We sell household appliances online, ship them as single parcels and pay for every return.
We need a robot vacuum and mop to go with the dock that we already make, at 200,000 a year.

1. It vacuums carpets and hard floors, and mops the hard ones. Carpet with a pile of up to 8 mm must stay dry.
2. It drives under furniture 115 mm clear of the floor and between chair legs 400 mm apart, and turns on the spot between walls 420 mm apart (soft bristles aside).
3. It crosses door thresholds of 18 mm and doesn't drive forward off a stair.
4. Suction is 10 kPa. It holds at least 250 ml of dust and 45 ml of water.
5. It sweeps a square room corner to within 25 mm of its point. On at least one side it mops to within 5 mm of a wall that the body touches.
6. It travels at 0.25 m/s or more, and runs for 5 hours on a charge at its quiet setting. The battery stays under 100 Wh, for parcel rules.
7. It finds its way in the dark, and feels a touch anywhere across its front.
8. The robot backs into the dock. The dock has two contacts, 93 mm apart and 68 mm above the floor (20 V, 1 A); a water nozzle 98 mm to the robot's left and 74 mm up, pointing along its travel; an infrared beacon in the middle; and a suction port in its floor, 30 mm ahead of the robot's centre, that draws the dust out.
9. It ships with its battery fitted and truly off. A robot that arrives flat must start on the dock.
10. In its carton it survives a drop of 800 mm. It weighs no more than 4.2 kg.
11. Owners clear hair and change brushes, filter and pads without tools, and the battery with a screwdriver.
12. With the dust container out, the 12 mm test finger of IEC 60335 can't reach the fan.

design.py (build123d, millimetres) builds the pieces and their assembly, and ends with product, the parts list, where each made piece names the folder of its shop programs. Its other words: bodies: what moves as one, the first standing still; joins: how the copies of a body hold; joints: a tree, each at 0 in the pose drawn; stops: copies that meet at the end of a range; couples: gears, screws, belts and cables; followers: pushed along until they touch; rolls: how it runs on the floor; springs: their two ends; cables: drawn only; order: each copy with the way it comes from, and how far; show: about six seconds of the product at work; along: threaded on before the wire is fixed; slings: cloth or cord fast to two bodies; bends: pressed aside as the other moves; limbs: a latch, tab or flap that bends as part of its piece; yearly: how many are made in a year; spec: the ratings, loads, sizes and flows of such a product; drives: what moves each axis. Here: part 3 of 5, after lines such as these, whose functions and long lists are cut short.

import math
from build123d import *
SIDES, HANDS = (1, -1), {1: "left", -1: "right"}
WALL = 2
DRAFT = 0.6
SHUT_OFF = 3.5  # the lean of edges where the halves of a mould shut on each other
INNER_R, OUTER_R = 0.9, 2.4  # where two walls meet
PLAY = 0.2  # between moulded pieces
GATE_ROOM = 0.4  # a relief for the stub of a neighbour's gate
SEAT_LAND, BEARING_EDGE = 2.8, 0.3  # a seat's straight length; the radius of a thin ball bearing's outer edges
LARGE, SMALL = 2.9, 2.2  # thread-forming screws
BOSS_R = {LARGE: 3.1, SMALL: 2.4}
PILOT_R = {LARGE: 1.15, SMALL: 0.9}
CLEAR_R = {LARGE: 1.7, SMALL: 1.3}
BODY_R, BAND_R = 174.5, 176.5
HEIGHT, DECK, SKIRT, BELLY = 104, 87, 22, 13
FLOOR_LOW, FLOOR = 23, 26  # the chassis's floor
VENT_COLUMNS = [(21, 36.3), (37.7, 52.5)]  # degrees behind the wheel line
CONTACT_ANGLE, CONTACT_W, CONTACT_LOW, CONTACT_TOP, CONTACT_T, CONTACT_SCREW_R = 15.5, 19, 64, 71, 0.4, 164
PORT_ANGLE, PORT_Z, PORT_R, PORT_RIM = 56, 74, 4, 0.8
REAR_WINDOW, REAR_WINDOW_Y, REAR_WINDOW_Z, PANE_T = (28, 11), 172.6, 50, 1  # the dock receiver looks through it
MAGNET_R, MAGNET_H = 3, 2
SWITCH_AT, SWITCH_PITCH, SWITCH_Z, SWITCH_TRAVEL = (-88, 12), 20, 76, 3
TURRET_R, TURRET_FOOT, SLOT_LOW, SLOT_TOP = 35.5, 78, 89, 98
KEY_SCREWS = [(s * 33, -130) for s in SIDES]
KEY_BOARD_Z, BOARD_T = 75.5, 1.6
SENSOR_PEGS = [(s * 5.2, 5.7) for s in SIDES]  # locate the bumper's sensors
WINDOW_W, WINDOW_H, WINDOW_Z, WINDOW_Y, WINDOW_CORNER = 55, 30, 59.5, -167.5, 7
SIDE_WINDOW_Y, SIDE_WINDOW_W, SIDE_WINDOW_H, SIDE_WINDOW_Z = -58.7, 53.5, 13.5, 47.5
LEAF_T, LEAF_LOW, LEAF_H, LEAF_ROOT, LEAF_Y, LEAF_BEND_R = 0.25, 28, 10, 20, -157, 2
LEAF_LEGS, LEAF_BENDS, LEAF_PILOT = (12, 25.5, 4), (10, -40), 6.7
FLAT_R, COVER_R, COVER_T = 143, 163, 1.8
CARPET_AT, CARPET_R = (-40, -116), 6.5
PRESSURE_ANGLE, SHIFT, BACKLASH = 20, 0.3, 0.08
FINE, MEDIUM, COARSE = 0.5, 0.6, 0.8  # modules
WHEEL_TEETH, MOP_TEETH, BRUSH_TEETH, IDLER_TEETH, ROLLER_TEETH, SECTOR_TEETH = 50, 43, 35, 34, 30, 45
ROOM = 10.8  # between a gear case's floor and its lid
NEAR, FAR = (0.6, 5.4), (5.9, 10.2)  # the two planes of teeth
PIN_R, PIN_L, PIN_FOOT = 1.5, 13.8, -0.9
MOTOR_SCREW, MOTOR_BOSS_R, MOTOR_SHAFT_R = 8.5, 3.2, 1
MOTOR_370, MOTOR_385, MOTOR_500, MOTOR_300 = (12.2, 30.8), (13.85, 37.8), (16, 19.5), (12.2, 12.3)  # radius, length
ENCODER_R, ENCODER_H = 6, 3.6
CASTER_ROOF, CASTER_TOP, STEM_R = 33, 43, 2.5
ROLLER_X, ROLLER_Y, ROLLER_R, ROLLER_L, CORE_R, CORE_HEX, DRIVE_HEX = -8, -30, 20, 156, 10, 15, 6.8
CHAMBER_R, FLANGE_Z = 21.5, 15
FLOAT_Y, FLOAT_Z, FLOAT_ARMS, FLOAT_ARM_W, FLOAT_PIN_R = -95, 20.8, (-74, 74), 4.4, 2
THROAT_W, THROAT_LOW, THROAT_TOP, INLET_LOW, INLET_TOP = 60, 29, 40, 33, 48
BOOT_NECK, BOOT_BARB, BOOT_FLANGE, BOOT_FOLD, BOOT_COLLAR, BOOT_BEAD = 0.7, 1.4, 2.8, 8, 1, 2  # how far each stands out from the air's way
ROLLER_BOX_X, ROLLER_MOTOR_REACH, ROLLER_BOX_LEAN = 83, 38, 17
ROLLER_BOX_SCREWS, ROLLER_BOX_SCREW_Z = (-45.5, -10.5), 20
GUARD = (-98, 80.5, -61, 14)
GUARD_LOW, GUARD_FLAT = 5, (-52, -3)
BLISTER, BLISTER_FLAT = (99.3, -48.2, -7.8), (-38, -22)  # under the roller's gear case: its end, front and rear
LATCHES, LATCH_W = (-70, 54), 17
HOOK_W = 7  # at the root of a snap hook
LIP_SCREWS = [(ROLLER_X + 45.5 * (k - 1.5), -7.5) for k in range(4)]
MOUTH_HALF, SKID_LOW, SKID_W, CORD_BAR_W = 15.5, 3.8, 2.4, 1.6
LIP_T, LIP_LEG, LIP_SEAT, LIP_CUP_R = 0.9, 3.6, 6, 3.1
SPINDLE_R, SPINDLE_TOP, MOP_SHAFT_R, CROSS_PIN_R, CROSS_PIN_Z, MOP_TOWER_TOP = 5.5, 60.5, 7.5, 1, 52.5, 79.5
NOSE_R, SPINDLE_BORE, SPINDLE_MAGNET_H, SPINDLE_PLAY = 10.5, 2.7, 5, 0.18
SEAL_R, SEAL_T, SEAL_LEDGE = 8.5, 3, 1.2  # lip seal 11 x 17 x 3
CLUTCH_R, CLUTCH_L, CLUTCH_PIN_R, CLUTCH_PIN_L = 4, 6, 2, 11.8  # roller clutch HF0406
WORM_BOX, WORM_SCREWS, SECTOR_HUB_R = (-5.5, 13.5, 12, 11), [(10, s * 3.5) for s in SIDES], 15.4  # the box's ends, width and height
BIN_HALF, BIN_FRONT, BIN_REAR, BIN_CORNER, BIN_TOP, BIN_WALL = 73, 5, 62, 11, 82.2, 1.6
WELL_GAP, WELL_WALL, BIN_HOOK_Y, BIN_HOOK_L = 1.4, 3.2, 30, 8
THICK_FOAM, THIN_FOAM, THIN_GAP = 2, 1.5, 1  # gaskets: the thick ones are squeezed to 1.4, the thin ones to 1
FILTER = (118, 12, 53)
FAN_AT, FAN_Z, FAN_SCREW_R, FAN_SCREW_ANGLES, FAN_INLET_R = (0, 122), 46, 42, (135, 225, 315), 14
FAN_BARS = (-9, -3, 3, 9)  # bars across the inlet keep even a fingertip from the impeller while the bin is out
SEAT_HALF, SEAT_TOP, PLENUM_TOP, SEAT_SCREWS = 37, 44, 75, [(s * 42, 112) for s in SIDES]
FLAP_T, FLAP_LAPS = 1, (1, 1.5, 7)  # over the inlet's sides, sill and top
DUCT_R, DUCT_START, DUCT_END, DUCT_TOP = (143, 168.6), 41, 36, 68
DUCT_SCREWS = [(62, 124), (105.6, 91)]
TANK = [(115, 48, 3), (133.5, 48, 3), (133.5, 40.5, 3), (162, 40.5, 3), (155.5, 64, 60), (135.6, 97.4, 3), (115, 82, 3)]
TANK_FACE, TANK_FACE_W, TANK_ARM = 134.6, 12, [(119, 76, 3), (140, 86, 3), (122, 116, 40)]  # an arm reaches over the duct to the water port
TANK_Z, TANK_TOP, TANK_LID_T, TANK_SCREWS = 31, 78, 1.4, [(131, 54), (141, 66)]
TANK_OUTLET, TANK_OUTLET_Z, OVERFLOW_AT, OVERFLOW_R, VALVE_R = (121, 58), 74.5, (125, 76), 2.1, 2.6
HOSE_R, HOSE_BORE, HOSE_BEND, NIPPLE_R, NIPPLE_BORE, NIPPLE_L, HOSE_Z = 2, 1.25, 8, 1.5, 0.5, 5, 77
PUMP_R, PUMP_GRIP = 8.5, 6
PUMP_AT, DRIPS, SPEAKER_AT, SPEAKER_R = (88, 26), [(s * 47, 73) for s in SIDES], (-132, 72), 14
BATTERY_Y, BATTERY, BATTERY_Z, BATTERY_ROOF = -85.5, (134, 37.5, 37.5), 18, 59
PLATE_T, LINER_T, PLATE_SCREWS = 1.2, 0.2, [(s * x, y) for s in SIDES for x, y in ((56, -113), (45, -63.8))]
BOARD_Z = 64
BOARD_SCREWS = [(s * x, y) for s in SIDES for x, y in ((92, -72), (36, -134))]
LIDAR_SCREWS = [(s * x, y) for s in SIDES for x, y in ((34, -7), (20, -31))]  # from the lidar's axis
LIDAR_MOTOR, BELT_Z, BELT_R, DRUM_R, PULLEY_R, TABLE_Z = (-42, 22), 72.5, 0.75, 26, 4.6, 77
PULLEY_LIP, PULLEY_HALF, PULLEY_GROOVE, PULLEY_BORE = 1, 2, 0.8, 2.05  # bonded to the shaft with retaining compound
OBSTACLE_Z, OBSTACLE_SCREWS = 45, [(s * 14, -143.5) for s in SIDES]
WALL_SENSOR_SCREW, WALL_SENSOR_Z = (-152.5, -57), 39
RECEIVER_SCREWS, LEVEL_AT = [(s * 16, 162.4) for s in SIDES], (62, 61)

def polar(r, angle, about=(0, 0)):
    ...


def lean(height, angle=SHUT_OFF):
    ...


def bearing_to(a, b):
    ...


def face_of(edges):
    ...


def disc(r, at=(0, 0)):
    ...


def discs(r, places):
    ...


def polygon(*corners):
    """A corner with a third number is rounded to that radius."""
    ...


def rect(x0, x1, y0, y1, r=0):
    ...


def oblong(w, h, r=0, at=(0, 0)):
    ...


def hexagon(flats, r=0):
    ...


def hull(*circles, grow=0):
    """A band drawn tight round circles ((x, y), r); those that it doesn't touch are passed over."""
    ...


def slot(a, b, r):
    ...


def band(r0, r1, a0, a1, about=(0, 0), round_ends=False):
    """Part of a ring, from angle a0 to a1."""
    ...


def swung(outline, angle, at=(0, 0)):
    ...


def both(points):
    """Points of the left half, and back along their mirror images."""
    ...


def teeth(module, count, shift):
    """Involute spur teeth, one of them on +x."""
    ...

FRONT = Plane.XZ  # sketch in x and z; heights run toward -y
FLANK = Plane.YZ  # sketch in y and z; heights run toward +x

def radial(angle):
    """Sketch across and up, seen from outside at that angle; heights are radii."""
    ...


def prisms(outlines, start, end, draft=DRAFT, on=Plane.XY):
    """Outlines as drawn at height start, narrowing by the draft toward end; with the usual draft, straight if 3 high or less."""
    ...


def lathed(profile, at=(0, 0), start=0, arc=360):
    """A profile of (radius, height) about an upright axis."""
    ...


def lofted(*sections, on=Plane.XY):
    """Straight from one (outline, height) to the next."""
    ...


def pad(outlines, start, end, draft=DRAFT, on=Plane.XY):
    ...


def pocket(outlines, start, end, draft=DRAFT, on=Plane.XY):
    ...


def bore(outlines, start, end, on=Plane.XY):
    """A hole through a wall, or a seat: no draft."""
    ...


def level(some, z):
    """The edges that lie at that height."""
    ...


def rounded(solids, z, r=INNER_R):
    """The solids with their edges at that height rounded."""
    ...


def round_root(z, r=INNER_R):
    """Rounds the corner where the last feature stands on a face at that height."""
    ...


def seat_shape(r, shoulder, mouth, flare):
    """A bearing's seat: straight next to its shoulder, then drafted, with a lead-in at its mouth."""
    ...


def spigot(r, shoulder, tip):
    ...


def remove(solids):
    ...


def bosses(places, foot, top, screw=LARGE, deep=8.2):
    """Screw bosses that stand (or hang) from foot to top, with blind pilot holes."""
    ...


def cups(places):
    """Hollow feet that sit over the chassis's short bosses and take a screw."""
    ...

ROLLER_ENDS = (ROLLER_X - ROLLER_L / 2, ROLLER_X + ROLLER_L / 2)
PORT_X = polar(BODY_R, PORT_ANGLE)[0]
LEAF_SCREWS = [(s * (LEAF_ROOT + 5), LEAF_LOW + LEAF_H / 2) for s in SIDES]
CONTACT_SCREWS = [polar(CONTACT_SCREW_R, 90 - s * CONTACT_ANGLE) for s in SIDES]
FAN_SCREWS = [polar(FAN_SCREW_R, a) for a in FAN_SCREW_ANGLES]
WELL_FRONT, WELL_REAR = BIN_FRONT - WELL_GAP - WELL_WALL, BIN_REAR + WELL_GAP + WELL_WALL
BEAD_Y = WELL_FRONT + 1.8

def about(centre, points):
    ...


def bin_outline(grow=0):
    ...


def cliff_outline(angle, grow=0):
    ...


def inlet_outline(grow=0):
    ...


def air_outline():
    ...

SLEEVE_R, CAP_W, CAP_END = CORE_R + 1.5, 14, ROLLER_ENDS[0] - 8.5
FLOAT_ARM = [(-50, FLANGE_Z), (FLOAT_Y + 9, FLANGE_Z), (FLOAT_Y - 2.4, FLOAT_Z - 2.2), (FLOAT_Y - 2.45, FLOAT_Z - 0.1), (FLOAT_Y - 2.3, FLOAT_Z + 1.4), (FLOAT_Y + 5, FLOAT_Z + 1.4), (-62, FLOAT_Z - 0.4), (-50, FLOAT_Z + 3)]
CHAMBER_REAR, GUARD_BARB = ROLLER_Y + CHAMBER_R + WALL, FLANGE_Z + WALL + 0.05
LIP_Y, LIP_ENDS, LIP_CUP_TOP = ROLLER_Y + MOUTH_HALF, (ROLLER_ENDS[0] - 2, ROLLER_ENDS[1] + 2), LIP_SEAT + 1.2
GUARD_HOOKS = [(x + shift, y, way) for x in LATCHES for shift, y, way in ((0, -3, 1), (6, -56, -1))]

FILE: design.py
def make_roller_gear():
    end = ROLLER_ENDS[1] - ROLLER_BOX_X
    with BuildPart() as gear:
        pad(teeth(MEDIUM, ROLLER_TEETH, SHIFT), *FAR, 0)
        pocket(disc(6.6) - disc(4), FAR[1], FAR[0] + 2)
        pad(disc(4), FAR[1], ROOM - 0.15)
        pad(disc(3), FAR[1], ROOM + WALL)
        pad(disc(5.2), FAR[0], 5, 3)
        pad(disc(4.02), 5, 5 - SEAT_LAND)
        pad(disc(4.02), 5 - SEAT_LAND, end + 0.1, 0.7)
        pad(hexagon(DRIVE_HEX - 0.1), end + 0.1, end - 7.5, 0.5)
        pocket(disc(1.8), ROOM + WALL, end - 6)
    return gear.part


def throat_window(grow=0):
    return rect(-THROAT_W / 2 + 2 - grow, THROAT_W / 2 - 2 + grow, THROAT_LOW - grow, THROAT_TOP + grow, 2 + grow)


def shaft_notch():
    across = prisms(hull(((ROLLER_Y, ROLLER_R), 4.6), ((ROLLER_Y, 0), 4.6 + lean(ROLLER_R))), ROLLER_ENDS[1], ROLLER_BOX_X, 0, FLANK)[0]
    return across & prisms(rect(0, ROLLER_ENDS[1] + WALL + 2.6, -70, 10), FLANGE_Z, 2 * ROLLER_R, SHUT_OFF)[0]


def make_roller_housing():
    x0, x1 = ROLLER_ENDS[0] - 1, ROLLER_ENDS[1] + 1
    top, case = FLANGE_Z + WALL, ROLLER_BOX_X - WALL

    def hood(inset):
        r = CHAMBER_R + WALL - inset
        arch = polygon((ROLLER_Y - r - 0.1, FLANGE_Z), (ROLLER_Y - r + 0.2, ROLLER_R + r, r - 0.3), (ROLLER_Y + r - 0.2, ROLLER_R + r, r - 0.3), (ROLLER_Y + r + 0.1, FLANGE_Z))
        ends = prisms(rect(x0 - WALL - 0.3 + inset, x1 + WALL + 0.3 - inset, -70, 10), FLANGE_Z, 60)[0]
        throat = prisms(rect(-THROAT_W / 2 - WALL + inset, THROAT_W / 2 + WALL - inset, ROLLER_Y, CHAMBER_REAR + 0.3 - inset, 1), FLANGE_Z, ROLLER_R + r + 0.4)
        vault = prisms(arch, x0 - 9, x1 + 9, 0, FLANK)[0] & ends
        rims = [edge for edge in vault.edges() if edge.center().Z > FLANGE_Z + 1 and edge.bounding_box().size.X < 1]
        return [vault.fillet(INNER_R if inset else OUTER_R, rims), *rounded(throat, ROLLER_R + r + 0.4, 0.6)]

    with BuildPart() as housing:
        add(hood(0))
        pad(rect(CAP_END - WALL, case, -56, -3, 3), FLANGE_Z, top)
        fillet([edge for face in faces() if abs(face.center().Z - top) < 0.001 for wire in face.inner_wires() for edge in wire.edges()], 0.6)
        bore(rect(x1 + WALL + 1, case, ROLLER_Y - 6, ROLLER_Y + 6), FLANGE_Z, top)
        pad(oblong(12, CAP_W + 4.4, 2, (CAP_END + 4.2, ROLLER_Y)), top, ROLLER_R + CAP_W / 2 + WALL)
        for x in FLOAT_ARMS:
            add(prisms(polygon(*FLOAT_ARM), x - FLOAT_ARM_W, x + FLOAT_ARM_W, 0, FLANK)[0] & prisms(oblong(FLOAT_ARM_W, 60, 0, (x, -70)), FLANGE_Z, 30)[0])
            pad(disc(FLOAT_PIN_R, (FLOAT_Y, FLOAT_Z)), x, x + math.copysign(5.5, x), 0, FLANK)
        for y in ROLLER_BOX_SCREWS:
            pad(polygon((y - 2.5, top), (y + 2.5, top), (y + 2.4, ROLLER_BOX_SCREW_Z + 2.4, 2.3), (y - 2.4, ROLLER_BOX_SCREW_Z + 2.4, 2.3)), x1 + 1, case, 0, FLANK)
        remove(hood(WALL))
        bore(discs(PILOT_R[SMALL], [(y, ROLLER_BOX_SCREW_Z) for y in ROLLER_BOX_SCREWS]), case, case - 6, FLANK)
        pocket(rect(CAP_END - 0.3, x0 + 1, ROLLER_Y - CAP_W / 2 - 0.25, ROLLER_Y + CAP_W / 2 + 0.25), FLANGE_Z, ROLLER_R + CAP_W / 2 + 0.05)
        pocket(rect(CAP_END - 0.3 - GATE_ROOM, CAP_END, ROLLER_Y - 2, ROLLER_Y + 2), FLANGE_Z, ROLLER_R + 2)  # for the cap's gate
        remove(shaft_notch())
        bore(throat_window(BOOT_NECK), -CHAMBER_REAR - 1, -CHAMBER_REAR + WALL + 1, FRONT)
    return housing.part


BOOT_ROOT = CHAMBER_REAR + 0.1
BOOT_END = BOOT_ROOT - WALL - 1

BOOT_CREST = (BOOT_ROOT + WELL_FRONT) / 2


def make_bellows():
    """One deep fold, 0.55 thick, buttoned into the roller housing and into the bin well by a bead at each end."""
    crest = lambda grow: rect(1 - THROAT_W / 2 - grow, THROAT_W / 2 - 1 + grow, (THROAT_LOW + INLET_LOW) / 2 - grow, (THROAT_TOP + INLET_TOP) / 2 + grow, 2.5 + grow)
    across = lambda *sections: lofted(*((outline, -y) for outline, y in sections), on=FRONT)
    with BuildPart() as bellows:
        add(across((throat_window(BOOT_FLANGE), BOOT_ROOT), (throat_window(BOOT_FLANGE), BOOT_ROOT + 0.1), (crest(BOOT_FOLD + 0.55), BOOT_CREST - 1), (crest(BOOT_FOLD + 0.55), BOOT_CREST + 1),
                   (inlet_outline(BOOT_COLLAR), WELL_FRONT - 0.1), (inlet_outline(BOOT_COLLAR), BEAD_Y)))
        pad(inlet_outline(BOOT_BEAD), -BEAD_Y, -WELL_FRONT - WELL_WALL + 0.2, 0, FRONT)
        pad(throat_window(BOOT_NECK), -BOOT_ROOT, WALL - BOOT_ROOT, 0, FRONT)
        add(across((throat_window(BOOT_NECK), BOOT_END), (throat_window(BOOT_BARB), BOOT_END + 0.6), (throat_window(BOOT_BARB), BOOT_ROOT - WALL)))
        remove(across((throat_window(), BOOT_END), (throat_window(), BOOT_ROOT + 0.6), (throat_window(BOOT_FLANGE - 0.4), BOOT_ROOT + 0.6), (crest(BOOT_FOLD), BOOT_CREST - 0.55), (crest(BOOT_FOLD), BOOT_CREST + 0.55),
                      (inlet_outline(BOOT_COLLAR - 0.4), WELL_FRONT - 0.6), (inlet_outline(), WELL_FRONT - 0.3), (inlet_outline(), BIN_FRONT)))
    return bellows.part


def guard_hook_part(section, x, y, way):
    """A hook and its window taper alike, so that the pin that forms the barb shuts off on a lean."""
    across = prisms(polygon(*[(y + way * u, z) for u, z in section]), x - HOOK_W, x + HOOK_W, 0, FLANK)[0]
    return across & prisms(oblong(HOOK_W, 12, 0, (x, y)), GUARD_LOW, GUARD_BARB + 3, SHUT_OFF)[0]


def guard_hook_windows(top):
    """What lies under the barbs, up to that height."""
    section = [(0.26, GUARD_LOW), (0.26 - lean(top - GUARD_LOW, 0.5), top), (-1 - lean(GUARD_BARB + 1 - top), top), (-1 - lean(GUARD_BARB + 1 - GUARD_LOW), GUARD_LOW)]
    return [guard_hook_part(section, *hook) for hook in GUARD_HOOKS]


def make_roller_guard():
    x0, x1, y0, y1 = GUARD
    inner = GUARD_LOW + COVER_T

    def pan(inset):
        top = rect(x0 + inset, x1 - inset, y0 + 2 * inset, y1 - 2.4 * inset, 3)
        return lofted((rect(x0 + 5 + inset / 2, x1 - 2 - inset / 2, GUARD_FLAT[0] + inset / 3, GUARD_FLAT[1] - inset / 4, 2), GUARD_LOW + inset), (top, BELLY - 0.6))

    def blister(start, inset):
        top = rect(start, BLISTER[0] - inset, BLISTER[1] + 2 * inset, BLISTER[2] - 2 * inset)
        flat = rect(start + 0.1, BLISTER[0] - inset - 0.3, BLISTER_FLAT[0] + inset / 3, BLISTER_FLAT[1] - inset / 3)
        return [lofted((flat, GUARD_LOW + inset), (top, BELLY - 0.6)), *prisms(top, BELLY - 0.6, BELLY + 0.8)]

    # a wall round the roller meets the housing and holds the bearing cap
    chamber = lambda grow: rect(ROLLER_ENDS[0] - 1.3 - grow, ROLLER_ENDS[1] + 1.3 + grow, ROLLER_Y - CHAMBER_R + 0.8 - grow, ROLLER_Y + CHAMBER_R - 2.2 + grow, 1 + grow)
    wall = prisms(chamber(1.5), GUARD_LOW + 1, FLANGE_Z)[0]
    gutter = (pan(COVER_T) - wall).solid()
    roots = [edge for edge in gutter.edges() if edge.center().Z < inner + 1 and wall.distance_to(edge @ 0.5) < 0.001]
    with BuildPart() as guard:
        add([pan(0), *blister(x1 - 3, 0)])  # the blister floats with the guard, and is no part of the bottom cover
        pad(rect(x0, x1, y0, y1, 3), BELLY - 0.6, BELLY + 0.8)
        remove([gutter.fillet(0.6, roots), *blister(x1, 1.4)])
        bore(rect(x0 + COVER_T, x1 - COVER_T, y0 + 2 * COVER_T, y1 - 2.4 * COVER_T, 3), BELLY - 0.6, BELLY + 0.8)
        add(wall)
        remove(rounded(prisms(chamber(0), FLANGE_Z, inner), inner, 0.8))
        pocket(oblong(6, CAP_W + 0.6, 0, (ROLLER_ENDS[0] - 2, ROLLER_Y)), FLANGE_Z, ROLLER_R - CAP_W / 2 - 0.1)
        pad([oblong(6, 1.4, 0, (CAP_END + 4, ROLLER_Y + 4 * s)) for s in SIDES], GUARD_LOW + 1.4, ROLLER_R - CAP_W / 2 - 0.05)
        bore(polygon(*[(x, ROLLER_Y + y, r) for x, y, r in ((ROLLER_ENDS[0], -MOUTH_HALF, 8), (ROLLER_ENDS[1], -MOUTH_HALF, 8), (ROLLER_ENDS[1], MOUTH_HALF, 1), (ROLLER_ENDS[0], MOUTH_HALF, 1))]), GUARD_LOW, inner)
        # a skid at each end of the mouth, and a bar across it that keeps cords out: moulded, not of wire
        skid = polygon((ROLLER_Y - 20, GUARD_LOW), (ROLLER_Y - 15, SKID_LOW), (LIP_Y - 3, SKID_LOW), (LIP_Y, GUARD_LOW))
        for x in (ROLLER_ENDS[0] - 3.6, ROLLER_ENDS[1] + 3.6):
            pad(skid, x - SKID_W / 2, x + SKID_W / 2, 0, FLANK)
        bar = polygon(*[(ROLLER_Y + y, GUARD_LOW + z) for y, z in both([(MOUTH_HALF + 1, 0), (MOUTH_HALF + 1, 2.6), (5, 1.3)])])
        pad(bar, ROLLER_X - CORD_BAR_W / 2, ROLLER_X + CORD_BAR_W / 2, 0, FLANK)
        rebate = rect(LIP_ENDS[0] - PLAY, LIP_ENDS[1] + PLAY, LIP_Y, LIP_Y + LIP_LEG + 0.1) + [oblong(4.6, 2, 0, (x, y - LIP_CUP_R)) for x, y in LIP_SCREWS]
        bore(rebate, GUARD_LOW, GUARD_LOW + LIP_T - 0.1)  # for the lip; it opens into the seats of the strip's cups
        for k in range(-6, 7):  # the comb
            x = ROLLER_X + 6 * k
            add(lofted((rect(x - 0.7, x + 0.7, ROLLER_Y + 16, ROLLER_Y + 19.6), inner), (rect(x - 0.5, x + 0.5, ROLLER_Y + 19.1, ROLLER_Y + 19.6), FLANGE_Z - 1.8)))
        pad(discs(LIP_CUP_R + 1.4, LIP_SCREWS), inner, LIP_CUP_TOP + 1.4)
        pad(discs(BOSS_R[SMALL], LIP_SCREWS), inner, FLANGE_Z - 0.8)
        bore(discs(LIP_CUP_R + 0.1, LIP_SCREWS), GUARD_LOW, LIP_CUP_TOP)
        pocket(discs(PILOT_R[SMALL], LIP_SCREWS), LIP_CUP_TOP, FLANGE_Z - 1.8)
        # four hooks catch the housing's flange; the rear two have ramps, and let go at a pull on the finger tabs
        for x, y, way in GUARD_HOOKS:
            rear, tip = way > 0, GUARD_BARB + 3
            barb = [(-0.8, GUARD_BARB + 1.1), (-0.8, GUARD_BARB + 0.8 * rear), (0.14, GUARD_BARB - 0.14 * rear)]
            hook = [(0.14, GUARD_LOW + 3.6 - 2 * rear), (1.6, GUARD_LOW + 4.6 - 2.6 * rear), (1.3, tip), (0.4, tip), *barb]
            add(guard_hook_part(hook, x, y, way))
        remove(guard_hook_windows(GUARD_BARB - 0.2))
        pad([rect(x - LATCH_W / 2, x + LATCH_W / 2, y1 - 1, y1 + 9, 1) for x in LATCHES], BELLY - 0.8, BELLY + 0.8)
        pad([oblong(LATCH_W - 2, 1.4, 0.5, (x, y1 + 1.5)) for x in LATCHES], BELLY - 0.8, BELLY - 1.8)  # ridges for a fingernail
    return guard.part


def make_guard_lip():
    """An angle of rubber: its blade stops what the roller throws back."""
    with BuildPart() as lip:
        section = polygon((0, LIP_T), (LIP_LEG, LIP_T), (LIP_LEG, 0), (1.2, 0), (1.05, 0.4 - GUARD_LOW), (0.15, 0.4 - GUARD_LOW), (0, 0))
        pad(section, *LIP_ENDS, 0, FLANK)
    return lip.part


def make_lip_strip():
    """Clamps the lip into the guard's rebate; its cups sink the screws' heads."""
    with BuildPart() as strip:
        pad(rect(ROLLER_ENDS[0] - 5, ROLLER_ENDS[1] + 6, LIP_Y + 1.4, GUARD_FLAT[1], 1), SKID_LOW, GUARD_LOW)
        pad(discs(LIP_CUP_R, LIP_SCREWS), GUARD_LOW, LIP_CUP_TOP)
        bore(discs(2.25, LIP_SCREWS), SKID_LOW, LIP_SEAT)
        bore(discs(CLEAR_R[SMALL], LIP_SCREWS), LIP_SEAT, LIP_CUP_TOP)
    return strip.part


# Bin, air and water

BIN_FLOOR, BIN_RIM, BIN_LEDGE = FLOOR + BIN_WALL, BIN_TOP - THIN_GAP, BIN_HALF + 2.1
BIN_BARB = BIN_TOP - BIN_HOOK_L - 0.05
BIN_LEAN = math.tan(math.radians(0.5))
RIM_GROW = (BIN_RIM - FLOOR) * BIN_LEAN
FILTER_FRONT, GUIDE_TOP = BIN_REAR - BIN_WALL - WELL_GAP - FILTER[1], BIN_TOP - 12


def filter_window():
    return oblong(FILTER[0] - 8, FILTER[2] - 9, 3, (0, BIN_FLOOR + FILTER[2] / 2))


def bin_rooms():
    """What the filter's two guides leave of the bin's floor: the dust room with the filter's slot, and a well behind each guide."""
    half, front, rear, guide = BIN_HALF - BIN_WALL, BIN_FRONT + BIN_WALL, BIN_REAR - BIN_WALL, FILTER_FRONT - 2.2
    edge, r = FILTER[0] / 2 + 0.1, INNER_R
    room = polygon(*both([(half, front, 5 - BIN_WALL), (half, guide, r), (edge - 4.5, guide, r), (edge - 4.5, FILTER_FRONT, r), (edge, FILTER_FRONT, r), (edge, rear, r)]))
    corner = rear - BIN_CORNER + 0.6 * BIN_WALL
    well = [(edge + 2.3, FILTER_FRONT, r), (half, FILTER_FRONT, r), (half, corner, 4 - BIN_WALL), (edge + 2.3, corner + half - edge - 2.3, r)]
    return [room, *(polygon(*[(s * x, y, r) for x, y, r in well]) for s in SIDES)]


def make_bin():
    with BuildPart() as box:
        add(rounded(prisms(bin_outline(), FLOOR, BIN_RIM, -0.5), FLOOR, OUTER_R))
        pad([rect(s * (BIN_HALF - 0.5), s * BIN_LEDGE, BIN_HOOK_Y - 4.5, BIN_HOOK_Y + 4.5) for s in SIDES], BIN_RIM, BIN_TOP - BIN_HOOK_L, 0.5)
        pocket(bin_outline((GUIDE_TOP - BIN_FLOOR) * BIN_LEAN - BIN_WALL), GUIDE_TOP, BIN_RIM, -0.5)
        remove(rounded(prisms(bin_rooms(), BIN_FLOOR, GUIDE_TOP, -0.5), BIN_FLOOR, BIN_WALL / 2))
        bore(inlet_outline(), -BIN_FRONT + 1, -BIN_FRONT - BIN_WALL - 1, FRONT)
        bore(filter_window(), -BIN_REAR - 1, -BIN_REAR + BIN_WALL + 0.3, FRONT)
    return box.part


def bin_hook_part(section, side):
    """A hook and its window taper alike, as on the roller's guard."""
    across = prisms(polygon(*[(side * (BIN_LEDGE + u), z) for u, z in section]), -BIN_HOOK_Y - HOOK_W, -BIN_HOOK_Y + HOOK_W, 0, FRONT)[0]
    return across & prisms(oblong(8, HOOK_W + 0.7, 0, (side * BIN_LEDGE, BIN_HOOK_Y)), BIN_TOP + BIN_WALL, BIN_BARB - 2, SHUT_OFF)[0]


def bin_hook_windows():
    top = BIN_TOP + BIN_WALL
    return [bin_hook_part([(0.1, BIN_BARB), (0.2, top), (-0.8 - lean(top - BIN_BARB), top), (-0.8, BIN_BARB)], s) for s in SIDES]


def make_bin_cover():
    top, barb = BIN_TOP + BIN_WALL, BIN_BARB
    grips = [oblong(16, 26, 5, (s * 26, 26)) for s in SIDES]

    def lip(inset):
        """Its rear side wedges the filter against its gasket."""
        half, front, rear = BIN_HALF + RIM_GROW - BIN_WALL - 0.1 - inset, BIN_FRONT - RIM_GROW + BIN_WALL + 0.1 + inset, FILTER_FRONT + RIM_GROW - inset
        return rect(-half, half, front, rear, 3.8 - inset)

    with BuildPart() as cover:
        pad(bin_outline(RIM_GROW + 1.4) + [oblong(3, 12, 0, (s * BIN_LEDGE, BIN_HOOK_Y)) for s in SIDES], BIN_TOP, top)
        pad(lip(0), BIN_TOP, BIN_TOP - 4, 1)
        round_root(BIN_TOP, 0.6)
        chamfer(cover.faces().sort_by(Axis.Z)[0].edges(), 0.5)
        remove(rounded(prisms(lip(1.6), BIN_TOP - 4, BIN_TOP, 1), BIN_TOP))
        pad([rect(s * 39.4, s * 40.6, FILTER_FRONT - 0.5, FILTER_FRONT + FILTER[1]) for s in SIDES], BIN_TOP, BIN_FLOOR + FILTER[2] + 0.3)  # hold the filter down
        add(rounded(prisms([oblong(16 + 2 * BIN_WALL, 26 + 2 * BIN_WALL, 6.6, (s * 26, 26)) for s in SIDES], BIN_TOP, top - 10 - BIN_WALL, 2), top - 10 - BIN_WALL, OUTER_R))
        round_root(BIN_TOP)
        remove(rounded(prisms(grips, top, top - 10, 2), top - 10))
        for s in SIDES:  # hooks, lifted off their ledges by a fingernail
            hook = [(0.09, BIN_TOP), (1.4, BIN_TOP), (1.25, barb - 2), (0.5, barb - 2), (-0.65, barb - 0.4), (-0.65, barb), (0.09, barb)]
            add(bin_hook_part(hook, s))
        remove(bin_hook_windows())
    return cover.part


def make_cover_gasket():
    with BuildPart() as gasket:
        pad(bin_outline(RIM_GROW + 1.4) - bin_outline(RIM_GROW - BIN_WALL + 0.2), 0, THIN_FOAM)
    return gasket.part


def make_inlet_flap():
    """Glued along its top, inside the bin. The fan lifts it and it falls shut; the dock's suction under the roller pulls it
    through the inlet and empties the bin that way, with air drawn back through the filter."""
    side, sill, top = FLAP_LAPS
    with BuildPart() as flap:
        pad(rect(-THROAT_W / 2 - side, THROAT_W / 2 + side, INLET_LOW - sill, INLET_TOP + top, 3), 0, FLAP_T)
    return flap.part


def make_filter():
    w, t, h = FILTER
    with BuildPart() as frame:
        pad(oblong(w, t, 1), -h / 2, h / 2, 0)
        chamfer(level(frame.edges(), -h / 2), 0.6)
        bore(oblong(w - 6, h - 6), -t / 2, t / 2, FRONT)
        folds = [(-w / 2 + 2 + k * (w - 4) / 40, (t / 2 - 1) * (-1) ** k) for k in range(41)]
        pad(polygon(*[(x, y + 0.8) for x, y in folds], *[(x, y - 0.8) for x, y in reversed(folds)]), 2 - h / 2, h / 2 - 2, 0)
    return frame.part


def make_inlet_gasket():
    with BuildPart() as gasket:
        pad(inlet_outline(4) - inlet_outline(), 0, THICK_FOAM)
    return gasket.part


def make_filter_gasket():
    with BuildPart() as gasket:
        pad(oblong(FILTER[0] - 2 * INNER_R, FILTER[2] - 2, 2, (0, BIN_FLOOR + FILTER[2] / 2)) - filter_window(), 0, THICK_FOAM)
    return gasket.part


def behind_well():
    """Trims the fan seat to the lean of the well's rear wall, with room for a gasket."""
    return prisms(polygon((WELL_REAR + THIN_GAP, FLOOR), (WELL_REAR + THIN_GAP - 60 * BIN_LEAN, FLOOR + 60), (0, FLOOR + 60), (0, FLOOR)), -50, 50, 0, FLANK)[0]


def seat_plan(inset):
    return polygon(*both([(SEAT_HALF - inset, WELL_REAR - 10), (SEAT_HALF - inset, 160 - inset, 8 - inset)]))


def fan_land(at=(0, 0)):
    return disc(FAN_INLET_R + 6, at) - disc(FAN_INLET_R, at)


def make_fan_seat():
    plenum = lambda inset: rect(-SEAT_HALF + inset, SEAT_HALF - inset, WELL_REAR - 10, 83 - inset, 4 - inset)
    screws = about(FAN_AT, FAN_SCREWS)
    with BuildPart() as housing:
        for plan, top in ((seat_plan, SEAT_TOP), (plenum, PLENUM_TOP)):
            add(rounded(prisms(plan(0), FLOOR, top), top, OUTER_R))
        fillet([edge for edge in level(edges(), SEAT_TOP) if abs(edge.center().X) < 1 and edge.center().Y < FAN_AT[1]], INNER_R)
        cups(SEAT_SCREWS)
        for plan, top in ((seat_plan, SEAT_TOP - WALL), (plenum, PLENUM_TOP - WALL)):
            remove(rounded(prisms(plan(WALL), FLOOR, top), top))
        remove(behind_well())
        bore(seat_plan(-12), FLOOR, FLOOR + THIN_GAP)  # the cups bear on their bosses, the walls on a gasket
        bore(disc(FAN_INLET_R, FAN_AT) - [oblong(WALL, 2 * FAN_INLET_R, 0, (x, FAN_AT[1])) for x in FAN_BARS], SEAT_TOP - WALL, SEAT_TOP)
        pad(discs(BOSS_R[LARGE], screws), SEAT_TOP - WALL, SEAT_TOP - 8)
        round_root(SEAT_TOP - WALL)
        pad(discs(BOSS_R[LARGE], screws), SEAT_TOP, FAN_Z)
        pad(fan_land(FAN_AT), SEAT_TOP, FAN_Z - WELL_GAP)
        pocket(discs(PILOT_R[LARGE], screws), FAN_Z, SEAT_TOP - 6.6)
        pad([slot(at, (at[0], at[1] - 1.6), BOSS_R[SMALL] - 0.2) for at in RECEIVER_SCREWS], SEAT_TOP, FLOOR + THIN_GAP, -DRAFT)
        for end in (SEAT_TOP, FLOOR + THIN_GAP):
            pocket(discs(PILOT_R[SMALL], RECEIVER_SCREWS), end, end + math.copysign(7.5, SEAT_TOP - 1 - end))
    return housing.part


def make_floor_gasket():
    with BuildPart() as gasket:
        pad((seat_plan(-0.6) - seat_plan(WALL + 0.6)) & rect(-50, 50, WELL_REAR + THIN_FOAM, 170), 0, THIN_FOAM)
    return gasket.part


def make_plenum_gasket():
    with BuildPart() as gasket:
        pad(rect(-SEAT_HALF - 0.6, SEAT_HALF + 0.6, FLOOR, PLENUM_TOP + 0.6) - air_outline(), 0, THIN_FOAM)
    return gasket.part


def make_fan_gasket():
    with BuildPart() as gasket:
        pad(fan_land(), 0, THICK_FOAM)
    return gasket.part


FOAM_ANGLES = (DUCT_END + 1.2, VENT_COLUMNS[1][1] + 0.6)


def duct_mouths():
    """From the fan, and to the vents."""
    return (prisms(rect(0, DUCT_START + WALL + 1.5, 138.4, 159.6), FLOOR, FAN_Z + 19.3, 0.5)
            + prisms(band(DUCT_R[1] - WALL - 4, DUCT_R[1] + 3, *FOAM_ANGLES), FLOOR, DUCT_TOP - WALL - 1, SHUT_OFF))


def make_exhaust_duct():
    r0, r1 = DUCT_R

    def channel(inset, r):
        solid = prisms(band(r0 + inset, r1 - inset, DUCT_END + inset / 2.7, 85) & rect(DUCT_START + inset, 200, 0, 200), FLOOR, DUCT_TOP - inset)[0]
        return solid.fillet(r, [edge for edge in solid.edges() if edge.center().Z > FLOOR + 1 and edge.center().X > DUCT_START + 2 * WALL])

    with BuildPart() as duct:
        add(channel(0, OUTER_R))
        cups(DUCT_SCREWS)
        remove(channel(WALL, INNER_R))
        pad([swung(rect(r1 - WALL - 13, r1 - WALL - 11.2, y - 2, y + 2), sum(FOAM_ANGLES) / 2) for y in (-12, 12)], DUCT_TOP - WALL, FLOOR + 14)  # keep the foam in
        remove(duct_mouths())
    return duct.part


def make_exhaust_foam():
    with BuildPart() as foam:
        pad(oblong(40, DUCT_TOP - WALL - FLOOR, 1), 0, 10, 0)
    return foam.part


def tank_outlines(inset=0):
    """The tub, and its arm."""
    arm = [*TANK_ARM, (PORT_X + TANK_FACE_W / 2, TANK_FACE, 3), (PORT_X - TANK_FACE_W / 2, TANK_FACE, 3), (PORT_X - TANK_FACE_W / 2, TANK_FACE - 10, 8)]
    return [face_of(polygon(*corners).outer_wire().offset_2d(-inset).edges()) if inset else polygon(*corners) for corners in (TANK, arm)]


TANK_FLOOR, TANK_FULL = TANK_Z + BIN_WALL, DUCT_TOP + 0.4 + BIN_WALL  # it holds 53 ml
PUMP_TOP, PUMP_INLET, PUMP_OUTLETS = 38, (5, 0), [(-6, 26.5), (-6, 34.5)]


def tank_holes():
    """For the fill valve and the suction hose."""
    return [prisms(disc(r, at), -y - 2.2 * way, -y + way, 0, FRONT)[0] for r, at, y, way in ((VALVE_R, (PORT_X, PORT_Z), TANK_FACE, -1), (HOSE_R - 0.15, (TANK_OUTLET[0], TANK_OUTLET_Z), TANK[0][1], 1))]


def make_tank():
    (tub, arm), (room, channel) = tank_outlines(), tank_outlines(BIN_WALL)
    with BuildPart() as tank:
        for outline, bottom, r in ((tub, TANK_Z, OUTER_R), (arm, TANK_FULL - BIN_WALL, BIN_WALL)):
            add(rounded(prisms(outline, TANK_TOP, bottom, 0.5), bottom, r))
        for outline, bottom in ((room, TANK_FLOOR), (channel, TANK_FULL)):
            remove(rounded(prisms(outline, TANK_TOP, bottom, 0.5), bottom, BIN_WALL / 2))
        # the standpipe is the vent, and leads what overflows through the chassis onto the left mop
        for end, root in ((TANK_FULL, TANK_FLOOR), (FLOOR_LOW, TANK_Z)):
            pad(disc(OVERFLOW_R + 1.8, OVERFLOW_AT), TANK_Z, end, 0.5)
            round_root(root)
        pocket(disc(OVERFLOW_R, OVERFLOW_AT), TANK_FULL, FLOOR_LOW, -0.5)
        pad(discs(BOSS_R[LARGE], TANK_SCREWS), TANK_Z, TANK_FLOOR + 2)
        bosses(TANK_SCREWS, TANK_Z, FLOOR, deep=7.2)
        pad([band(HOSE_R + 0.1, HOSE_R + 1.3, a, a + 100, TANK_OUTLET) for a in (40, 220)], TANK_FLOOR, TANK_FLOOR + 5)  # keep the hose's end down
        remove(tank_holes())
    return tank.part


def make_tank_lid():
    with BuildPart() as lid:
        tub, arm = tank_outlines()
        pad(tub + arm, TANK_TOP, TANK_TOP + TANK_LID_T)
        pad(tank_outlines(BIN_WALL + 0.1)[0] - tank_outlines(BIN_WALL + 1.2)[0], TANK_TOP, TANK_TOP - 1)
    return lid.part


def make_pump_sleeve():
    with BuildPart() as sleeve:
        pad(disc(PUMP_R + 1.7) - disc(PUMP_R - 0.2), 0, PUMP_GRIP)
    return sleeve.part


# Lidar, about its own axis

LIDAR_BEARING_Z, LIDAR_PLATE, HEAD_R, HEAD_TOP, BEAM_Z = BOARD_Z + 4.5, BOARD_Z + WALL, 30, HEIGHT - 3, (SLOT_LOW + SLOT_TOP) / 2
LIDAR_MOTOR_SCREWS = [polar(MOTOR_SCREW, bearing_to((0, 0), LIDAR_MOTOR) + 90 * s, LIDAR_MOTOR) for s in SIDES]
INDEX_R, CORE_SCREWS = DRUM_R - 1.6, [(s * 20.5, 0) for s in SIDES]
HOOD_FOOT, HOOD_SEAT = BELT_Z + BELT_R + 0.35, TABLE_Z + 5


def make_lidar_base():
    with BuildPart() as base:
        pad(hull(((0, 0), 31), (LIDAR_MOTOR, 13.5), *((at, 4) for at in LIDAR_SCREWS)), BOARD_Z, LIDAR_PLATE)
        pad(disc(11.8), LIDAR_PLATE, LIDAR_BEARING_Z, 2)
        spigot(9.97, LIDAR_BEARING_Z, LIDAR_BEARING_Z + 7)
        pocket(disc(8.1), LIDAR_BEARING_Z + 7, LIDAR_PLATE, 1)
        bore([disc(3), disc(MOTOR_BOSS_R + 0.05, LIDAR_MOTOR), *discs(1.4, LIDAR_MOTOR_SCREWS), *discs(CLEAR_R[SMALL], LIDAR_SCREWS)], BOARD_Z, LIDAR_PLATE)
    return base.part


def make_turntable():
    rim, shoulder = BELT_Z - BELT_R - 1.4, LIDAR_BEARING_Z + 7
    with BuildPart() as table:
        pad(disc(DRUM_R + 1.6), rim, rim + 1.2)
        pad(disc(DRUM_R + 0.02), rim + 1.2, BELT_Z + BELT_R + 0.2, 1)
        pad(disc(DRUM_R - 0.8), BELT_Z + BELT_R + 0.2, TABLE_Z + 0.4, 0.8)
        fillet(table.edges().sort_by(Axis.Z)[-1], 1.6)
        remove(rounded(prisms(disc(DRUM_R - 2.4), rim, shoulder + 0.3, 1), shoulder + 0.3))
        pad(disc(17.9), shoulder + 0.3, LIDAR_BEARING_Z + 1, 1)
        round_root(shoulder + 0.3)
        remove(rounded([seat_shape(16.03, shoulder, LIDAR_BEARING_Z + 1, 0.3)], shoulder, BEARING_EDGE - 0.05))
        pocket(disc(14), shoulder, shoulder + 0.3, 5)
        pad([band(DRUM_R - 2.2, DRUM_R - 1, a, a + 12) for a in range(0, 360, 24)], rim, rim - 2.4, 1)  # slotted ring for the speed sensor
        pad([rect(s * 17.2, s * (DRUM_R - 1.8), -2.2, 2.2) for s in SIDES], shoulder + 0.3, shoulder - 4.4, 1)
        bore(disc(3), shoulder, TABLE_Z + 0.4)
        pocket(discs(PILOT_R[SMALL], CORE_SCREWS), TABLE_Z + 0.4, shoulder - 3.6)
    return table.part


def lens_windows():
    return prisms([disc(3.6, (s * 10, BEAM_Z)) for s in SIDES], 20, HEAD_R, -1, FRONT)


def make_lidar_hood():
    foot = HOOD_FOOT
    with BuildPart() as hood:
        add(lathed([(0, HEAD_TOP), (DRUM_R + 0.7, HEAD_TOP, 2), (DRUM_R + 1, foot + 1.2), (DRUM_R + 1.6, foot + 1.2), (DRUM_R + 1.6, foot), (DRUM_R - 0.62, foot), (DRUM_R - 0.87, HEAD_TOP - 1.5, 0.6), (0, HEAD_TOP - 1.5)], start=90))
        remove(lens_windows())
        # two cups: their screws clamp hood and ranging core to the turntable
        pad(discs(3.4, CORE_SCREWS), TABLE_Z + 2, HEAD_TOP - 1, -DRAFT)
        pocket(discs(2.3, CORE_SCREWS), HOOD_SEAT, HEAD_TOP, -DRAFT)
        bore(discs(CLEAR_R[SMALL], CORE_SCREWS), TABLE_Z + 2, HOOD_SEAT)
    return hood.part


def make_lidar_pulley():
    with BuildPart() as pulley:
        pad(disc(PULLEY_R + PULLEY_LIP) - disc(PULLEY_BORE / 2), -PULLEY_HALF, PULLEY_HALF, 0)
        bore(disc(PULLEY_R + 2) - disc(PULLEY_R), -PULLEY_GROOVE, PULLEY_GROOVE)
    return pulley.part


def make_lidar_belt():
    path = hull(((0, 0), DRUM_R), (LIDAR_MOTOR, PULLEY_R), grow=BELT_R).outer_wire()
    with BuildPart() as belt:
        sweep(Plane(origin=path @ 0, z_dir=path % 0).location * disc(BELT_R), path)
    return belt.part


# Stamped pieces and boards


def bent_strip(legs, bends, t, r):
    """The edge of a strip whose underside starts at the origin along +x; a positive bend turns it up."""
    at, heading, edges = (0, 0), 0, []
    ends = lambda at, heading: (at, polar(t, heading + 90, at))
    edges.append(Edge.make_line(*ends(at, heading)))
    for leg, bend in zip(legs, (*bends, 0)):
        to = polar(leg, heading, at)
        edges += [Edge.make_line(a, b) for a, b in zip(ends(at, heading), ends(to, heading))]
        at = to
        if bend:
            way, under = math.copysign(90, bend), r + t * (bend > 0)
            centre = polar(under, heading + way, at)
            edges += [Edge.make_three_point_arc(*(polar(radius, heading - way + bend * f, centre) for f in (0, 0.5, 1))) for radius in (r, r + t)]
            at, heading = polar(under, heading - way + bend, centre), heading + bend
    return face_of([*edges, Edge.make_line(*ends(at, heading))])


def make_bumper_spring():
    with BuildPart() as leaf:
        pad(bent_strip(LEAF_LEGS, LEAF_BENDS, LEAF_T, LEAF_BEND_R), -LEAF_H / 2, LEAF_H / 2, 0, FRONT)
        bore(disc(CLEAR_R[SMALL], (LEAF_SCREWS[0][0] - LEAF_ROOT, 0)), 0, LEAF_T)
    return leaf.part


CONTACT_BEND_R, CONTACT_TAIL = 0.6, 4
CONTACT_LEGS = (BODY_R + 0.3 - CONTACT_SCREW_R + CONTACT_TAIL - CONTACT_BEND_R - CONTACT_T, CONTACT_TOP - CONTACT_LOW - 2 * (CONTACT_BEND_R + CONTACT_T), 3)


def make_charging_contact():
    with BuildPart() as contact:
        pad(bent_strip(CONTACT_LEGS, (90, 90), CONTACT_T, CONTACT_BEND_R), -CONTACT_W / 2, CONTACT_W / 2, 0, FRONT)
        bore(disc(CLEAR_R[SMALL], (CONTACT_TAIL, 0)), 0, CONTACT_T)
    return contact.part


MAIN_BOARD = both([(47, -107), (47, -66), (100, -66), (100, -108), (62, -143)])
KEY_BOARD = both([(46, -119), (46, -143)])
CONTACT_BOARD = both([(51, 149), (51, 161.5), (30, 167)])
KEY_SOCKET, CONTACT_SOCKET = (41.5, -130), (22, 155.5)
SOCKETS = {  # on the main board: JST series, place and angle
    "battery": ("VH", (64, -75), 180), "fan": ("XH", (78.5, -71), 0), "roller": ("XH", (95, -101), -90), "charge": ("PH", (52.5, -100), 90),
    "pump": ("GH", (79.5, -117.5), 180), "obstacle": ("GH", (53, -138.5), 180), "keys": ("GH", (54, -129), 90),
    "lidar": ("GH", (-54.5, -70.5), 0), "swing": ("GH", (-68, -70.5), 0), "switch": ("GH", (-80, -70.5), 0), "side brush": ("PH", (-94.5, -101.5), 90),
    "speaker": ("GH", (-52, -100), -90), "wall": ("GH", (-79.5, -117.5), 180), "carpet": ("GH", (-53, -138.5), 180),
    "level": ("GH", (38, -111), 0), "dock": ("GH", (-40, -111), 0),
    **{f"{hand} {name}": (series, (s * x, y), 180 if series == "GH" else s * angle) for s, hand in HANDS.items() for name, series, x, y, angle in (
        ("wheel", "PH", 94.5, -86.5, -90), ("mop", "PH", 52.5, -85, 90), ("side drop", "GH", 87.5, -110.5, 0), ("bumper", "GH", 71.5, -124.5, 0), ("front drop", "GH", 63.5, -131.5, 0))},
}


def make_battery_plate():
    with BuildPart() as plate:
        pad(polygon(*[(x, y, 3) for x, y in both([(49, -105), (49, -119), (62, -119), (62, -68), (52, -60.5)])]) - discs(CLEAR_R[SMALL], PLATE_SCREWS), 0, PLATE_T)
    return plate.part


def make_main_board():
    with BuildPart() as board:
        pad(polygon(*[(x, y, 2) for x, y in MAIN_BOARD]) - discs(1.6, BOARD_SCREWS), 0, BOARD_T)
    return board.part


def make_key_board():
    with BuildPart() as board:
        pad(polygon(*[(x, y, 2) for x, y in KEY_BOARD]) - discs(1.35, KEY_SCREWS), 0, BOARD_T)
    return board.part


def make_contact_board():
    with BuildPart() as board:
        pad(polygon(*[(x, y, 2) for x, y in CONTACT_BOARD]) - discs(1.35, CONTACT_SCREWS), 0, BOARD_T)
    return board.part


def make_battery_foam():
    with BuildPart() as foam:
        pad(oblong(80, 28, 3), 0, 2)
    return foam.part


# Bought parts


def pan_screw(d, length, head_d, head_h, point=0.3):
    with BuildPart() as screw:
        add(lathed([(0, -length), (d / 2 - min(point, 0.4 * d), -length), (d / 2, point - length), (d / 2, 0), (head_d / 2, 0), (head_d / 2, head_h, 0.55 * head_h), (0, head_h)]))
        bore(oblong(0.55 * head_d, 0.12 * head_d) + oblong(0.12 * head_d, 0.55 * head_d), head_h, 0.45 * head_h)
    return screw.part


def make_screw():
    return pan_screw(LARGE, 9.5, 5.5, 2.4, 2.3)


def make_long_small_screw():
    return pan_screw(SMALL, 9.5, 4.2, 1.8, 1.8)


def make_small_screw():
    return pan_screw(SMALL, 6.5, 4.2, 1.8, 1.8)


def make_flange_screw():
    return pan_screw(SMALL, 6.5, 7, 1.8, 1.8)


def make_motor_screw():
    return pan_screw(2.5, 5, 5, 2.1)


def make_swing_motor_screw():
    return pan_screw(1.6, 4, 3.2, 1.3, 0.2)


def dowel(r, length):
    with BuildPart() as pin:
        pad(disc(r), 0, length, 0)
        chamfer(pin.edges().filter_by(GeomType.CIRCLE), r / 5)
    return pin.part


def make_gear_pin():
    return dowel(PIN_R, PIN_L)


def make_caster_pin():
    return dowel(PIN_R, 28)


def make_cross_pin():
    return dowel(CROSS_PIN_R, 14)


def make_clutch_pin():
    return dowel(CLUTCH_PIN_R, CLUTCH_PIN_L)


def make_swing_post():
    return dowel(STEM_R, 12)


def make_magnet():
    return dowel(MAGNET_R, MAGNET_H)


def make_spindle_magnet():
    return dowel(MAGNET_R, SPINDLE_MAGNET_H)


def ring(inside, outside, width):
    with BuildPart() as part:
        pad(disc(outside / 2) - disc(inside / 2), 0, width, 0)
    return part.part


BEARINGS = {"686": (6, 8.2, 13, 5), "688": (8, 10.6, 16, 5), "685": (5, 6.9, 11, 5), "6802": (15, 17.9, 24, 5), "6804": (20, 23.8, 32, 7)}  # bore, shoulder, outside, width

def make_inner_ring(size):
    hole, shoulder, _, width = BEARINGS[size]
    return ring(hole, shoulder, width)


def make_outer_ring(size):
    _, shoulder, outside, width = BEARINGS[size]
    with BuildPart() as outer:
        add(ring(shoulder + 0.1, outside, width))
        if size == "6804":  # its edge lies in the rounded corner of the turntable's seat
            fillet(outer.edges().filter_by(GeomType.CIRCLE).sort_by(SortBy.RADIUS)[-2:], BEARING_EDGE)
    return outer.part


def make_brush_bush():
    return ring(8, 10, 6)


def make_clutch():
    return ring(2 * CLUTCH_PIN_R + 0.04, 2 * CLUTCH_R, CLUTCH_L)


def make_lip_seal():
    """Its lip points down, toward the water."""
    lip = SPINDLE_R - 0.2
    with BuildPart() as seal:
        add(lathed([(SEAL_R + 0.04, 0), (SEAL_R + 0.04, SEAL_T), (lip + 0.9, SEAL_T), (lip, 0.6), (lip + 0.5, 0.4), (lip + 1.3, SEAL_T - 0.8), (SEAL_R - 0.9, SEAL_T - 0.8), (SEAL_R - 0.9, 0)]))
    return seal.part


def make_caster_washer():
    return ring(5.3, 10, 1)


def make_caster_ring():
    with BuildPart() as o_ring:
        Torus(2.4, 0.4)
    return o_ring.part


def can_motor(r, length):
    """The front face lies on z = 0 and the shaft points to +z."""
    add(rounded(prisms(disc(r), 0, 2.5 - length, 0), 0, 1))  # the drawn can's edge
    pad(disc(r - 0.3), 2.5 - length, -length)
    pad(disc(MOTOR_BOSS_R), 0, WALL - 0.3)
    bore(disc(MOTOR_SHAFT_R + 0.02), WALL, -3)
    bore(discs(1.25, [(s * MOTOR_SCREW, 0) for s in SIDES]), 0, -3)
    pocket(disc(r - 1.5), -3, 3 - length, 0)


def plain_motor(r, length):
    with BuildPart() as motor:
        can_motor(r, length)
        pad(disc(MOTOR_BOSS_R), -length, -length - 1)
        pad([oblong(2.4, 0.5, 0, (0, s * (r - 3.5))) for s in SIDES], -length, -length - 1.6)
    return motor.part


def rotor(r, length, shaft):
    with BuildPart() as armature:
        pad(disc(MOTOR_SHAFT_R), 3.2 - length, shaft, 0)
        pad(disc(r - 4.5), -4, min(8 - length, -6), 0)
    return armature.part


def make_encoder_motor():
    with BuildPart() as motor:
        can_motor(*MOTOR_370)
        pad(disc(ENCODER_R), -MOTOR_370[1], -MOTOR_370[1] - ENCODER_H, 0)  # cap over the magnet disc and its Hall sensors
    return motor.part


def make_roller_motor():
    return plain_motor(*MOTOR_385)


def make_side_brush_motor():
    return plain_motor(*MOTOR_500)


def make_lidar_motor():
    return plain_motor(*MOTOR_300)


def make_rotor(size):
    return rotor(*size, 10.5 if size == MOTOR_300 else 8)


def make_swing_motor():
    start, end, wide, high = WORM_BOX
    with BuildPart() as motor:
        pad(rect(start, end, -wide / 2, wide / 2, 0.5), 0, -high, 0)
        pad(disc(6, (0, -high / 2)) & oblong(12, 10, 0, (0, -high / 2)), end, end + 15, 0, FLANK)
        pad(disc(4.5, (0, -high / 2)), end + 15, end + 20.5, 0, FLANK)  # its encoder
        pad(disc(2), 0, 0.7)
        bore(disc(1.52), 0.7, -3)
        bore(discs(0.8, WORM_SCREWS), 0, -2.5)
    return motor.part


def make_swing_motor_shaft():
    with BuildPart() as shaft:
        pad(disc(1.5), -2.9, 8, 0)
        bore(rect(1, 2, -2, 2), 2, 8)
    return shaft.part


def make_fan():
    scroll = lambda grow: hull(((0, 0), 33 + grow), ((0, 4), 33.2 + grow), ((-3, 1), 32 + grow)) + rect(0, DUCT_START + 3 - min(grow, 0), 17 - grow, 37.2 + grow)
    with BuildPart() as fan:
        pad(scroll(0), 0, 19, 0)
        pad([slot((0, 0), at, 3.6) for at in FAN_SCREWS], 0, WALL)
        pad(disc(18), 19, 33, 0)
        pad(oblong(12, 8, 1, (0, -20)), 19, 25, 0)
        bore(scroll(-1.5), 1.5, 17.5)
        bore([disc(FAN_INLET_R), *discs(CLEAR_R[LARGE], FAN_SCREWS)], 0, WALL)
        bore(disc(1.52), 17, 30)
        bore(disc(9), 21, 29)
    return fan.part


def make_impeller():
    blade = polygon(*[polar(r, a) for r, a in ((12, 0), (20, 26), (29, 44), (29, 46.5), (20, 29.5), (12, 5))])
    with BuildPart() as impeller:
        pad(disc(29.2) - disc(FAN_INLET_R - 1), 2.5, 3.7)
        pad(disc(29.2), 14, 15.5)
        pad([swung(blade, a) for a in range(0, 360, 40)], 3.7, 14, 0)
        pad(disc(1.5), 15.5, 29.8, 0)
        pad(disc(8.5), 21.1, 28.9, 0)
    return impeller.part


def make_battery():
    length, w, h = BATTERY
    with BuildPart() as pack:
        pad(oblong(w, h, 9.2, (0, h / 2)), -length / 2, length / 2, 0, FLANK)
        bore([disc(2, (s * (w / 2 + 1.2), h / 2)) for s in SIDES], -length / 2, length / 2, FLANK)  # the sleeve sinks in between the cells
    return pack.part


def make_battery_socket():
    with BuildPart() as socket:
        pad(discs(0.75, [(2.5 * k, 0) for k in range(-2, 3)]), BATTERY_Z + LINER_T + BATTERY[2], BATTERY_ROOF - WALL)  # its sprung pins, as the pack presses them
        pad(oblong(14.5, 8, 0.9), BATTERY_ROOF - WALL, BATTERY_ROOF)
        pad(oblong(18.5, 12, 1), BATTERY_ROOF, BATTERY_ROOF + 3.4, 0)
    return socket.part


def make_battery_liner():
    with BuildPart() as liner:
        pad(oblong(124, 36), 0, LINER_T)
    return liner.part


def make_ranging_core():
    with BuildPart() as core:
        pad(disc(DRUM_R - 1.5) - discs(CLEAR_R[SMALL], CORE_SCREWS), TABLE_Z + 0.4, TABLE_Z + 2)
        pad(rect(-16, 16, -15, 8, 2), TABLE_Z + 2, BEAM_Z + 4.5, 0)
        pad([disc(3.2, (s * 10, BEAM_Z)) for s in SIDES], 15, 20, 0, FRONT)
    return core.part


def make_power_coil():
    with BuildPart() as coil:
        pad(disc(7.9) - disc(3.2), LIDAR_PLATE, LIDAR_BEARING_Z + 6.5, 0)
    return coil.part


def make_optical_fork():
    with BuildPart() as sensor:
        pad(oblong(6, 4), 0, 3.8, 0)
        bore(oblong(2.4, 4), 1.2, 3.8)
    return sensor.part


def make_obstacle_sensor():
    with BuildPart() as sensor:
        pad(rect(-25, 25, -158.6, -148, 2), OBSTACLE_Z, OBSTACLE_Z + 28, 0)
        pad([slot(at, (at[0], -151), 4) for at in OBSTACLE_SCREWS], OBSTACLE_Z, OBSTACLE_Z + WALL)
        bore(discs(CLEAR_R[LARGE], OBSTACLE_SCREWS), OBSTACLE_Z, OBSTACLE_Z + WALL)
        bore([disc(5, (0, WINDOW_Z)), *(oblong(6, 12, 1, (s * 17, WINDOW_Z)) for s in SIDES)], 158.6, 157.6, FRONT)  # camera and two line lasers
    return sensor.part


def make_wall_sensor():
    with BuildPart() as sensor:
        pad(swung(rect(158, 166, -11, 11, 1), 194), WALL_SENSOR_Z, SIDE_WINDOW_Z + 6, 0)
        pad(slot(WALL_SENSOR_SCREW, polar(162, 195), 3.6), WALL_SENSOR_Z, WALL_SENSOR_Z + WALL)
        bore(disc(CLEAR_R[LARGE], WALL_SENSOR_SCREW), WALL_SENSOR_Z, WALL_SENSOR_Z + WALL)
        bore([disc(3, (s * 5, SIDE_WINDOW_Z)) for s in SIDES], 166, 165, radial(194))
    return sensor.part


def make_dock_receiver():
    front = RECEIVER_SCREWS[0][1] - 2
    with BuildPart() as receiver:
        pad(rect(-12.5, 12.5, front, front + 8, 1), SEAT_TOP, 2 * REAR_WINDOW_Z - SEAT_TOP, 0)
        pad(slot(*RECEIVER_SCREWS, 2.6) - discs(CLEAR_R[SMALL], RECEIVER_SCREWS), SEAT_TOP, SEAT_TOP + 1.6)
        bore([oblong(7, 5, 1, (s * 4.5, REAR_WINDOW_Z)) for s in SIDES], -front - 8, -front - 4, FRONT)  # two eyes, with a blind between them
    return receiver.part


def make_level_sensor():
    with BuildPart() as sensor:
        pad(oblong(14, 20, 1), 0, -2.5, 0, FLANK)
    return sensor.part


def make_drop_sensor():
    with BuildPart() as sensor:
        pad(cliff_outline(0), BELLY + 4.6, FLOOR, 0)
        pad(cliff_outline(0, 1), FLOOR, FLOOR + 1.6)
    return sensor.part


def make_carpet_sensor():
    with BuildPart() as sensor:
        pad(disc(CARPET_R), BELLY + 3, FLOOR, 0)
        pad(disc(CARPET_R + 1), FLOOR, FLOOR + 3)
    return sensor.part


def make_bumper_sensor():
    with BuildPart() as sensor:
        pad(rect(-7.2, 7.2, 0.8, 7.5) - rect(-4, 4, 0, 4), FLOOR, FLOOR + 9, 0)
        pad(discs(1, SENSOR_PEGS), FLOOR, FLOOR_LOW)
    return sensor.part


def make_mop_sensor():
    with BuildPart() as sensor:
        pad(oblong(5, 9, 0.5), 0, 4, 0)
    return sensor.part


def make_drop_switch():
    with BuildPart() as case:
        pad(rect(-6.4, 6.4, -5, 1.5, 0.4) - discs(1, [(s * 3.25, 0) for s in SIDES]), -2.9, 2.9, 0)
        pad([rect(x - 0.25, x + 0.25, 1.5, 5) for x in (-5.08, 0, 5.08)], -0.6, 0.6)
    return case.part


def make_drop_switch_lever():
    with BuildPart() as lever:
        pad(polygon((-5.9, -5), (-4.6, -5), (-4.6, -5.3), (5.2, -7.5), (5.15, -7.8), (-5.9, -5.3)), -1.6, 1.6, 0)
    return lever.part


def make_power_switch():
    with BuildPart() as switch:
        pad(oblong(7, SWITCH_PITCH + 5, 2) - discs(CLEAR_R[SMALL], [(0, s * SWITCH_PITCH / 2) for s in SIDES]), 0, -1.5)
        pad(oblong(7, 13), -4, 3.5, 0)
        bore(oblong(5, 9), 0.8, 2.8)
        bore(oblong(4.1, 4.05 + SWITCH_TRAVEL), 2.8, 3.5)
    return switch.part


def make_power_slider():
    with BuildPart() as slider:
        pad(oblong(4.9, 5.5), 0.85, 2.75)
        pad(oblong(4, 4), 2.75, 8.3, 0)
    return slider.part


def make_speaker():
    with BuildPart() as speaker:
        add(lathed([(0, 1.5), (SPEAKER_R - 2, 0.6), (SPEAKER_R - 2, 0), (SPEAKER_R, 0), (SPEAKER_R, 2.5), (7, 3.2), (7, 5), (0, 5)]))
    return speaker.part


def make_pump():
    with BuildPart() as pump:
        pad(disc(PUMP_R), 0, 24, 0)
        pad(oblong(18, 18, 1), 24, PUMP_TOP, 0)
        pad(disc(NIPPLE_R, PUMP_INLET) - disc(NIPPLE_BORE, PUMP_INLET), PUMP_TOP, PUMP_TOP + NIPPLE_L, 0)
        pad([disc(NIPPLE_R, at) - disc(NIPPLE_BORE, at) for at in PUMP_OUTLETS], -9, -9 - NIPPLE_L, 0, FRONT)
    return pump.part


def hose(*corners):
    with BuildPart() as tube:
        with BuildLine() as path:
            FilletPolyline(*corners, radius=HOSE_BEND)
        sweep(Plane(origin=corners[0], z_dir=Vector(corners[1]) - corners[0]).location * (disc(HOSE_R) - disc(HOSE_BORE)), path.wire())
    return tube.part


def make_suction_hose():
    inlet = about(PUMP_AT, [PUMP_INLET])[0]
    return hose((*inlet, FLOOR + PUMP_TOP + 0.5), *((*at, TANK_OUTLET_Z) for at in (inlet, (TANK_OUTLET[0], TANK[0][1] - 9), TANK_OUTLET)), (*TANK_OUTLET, TANK_FLOOR + 1.5))
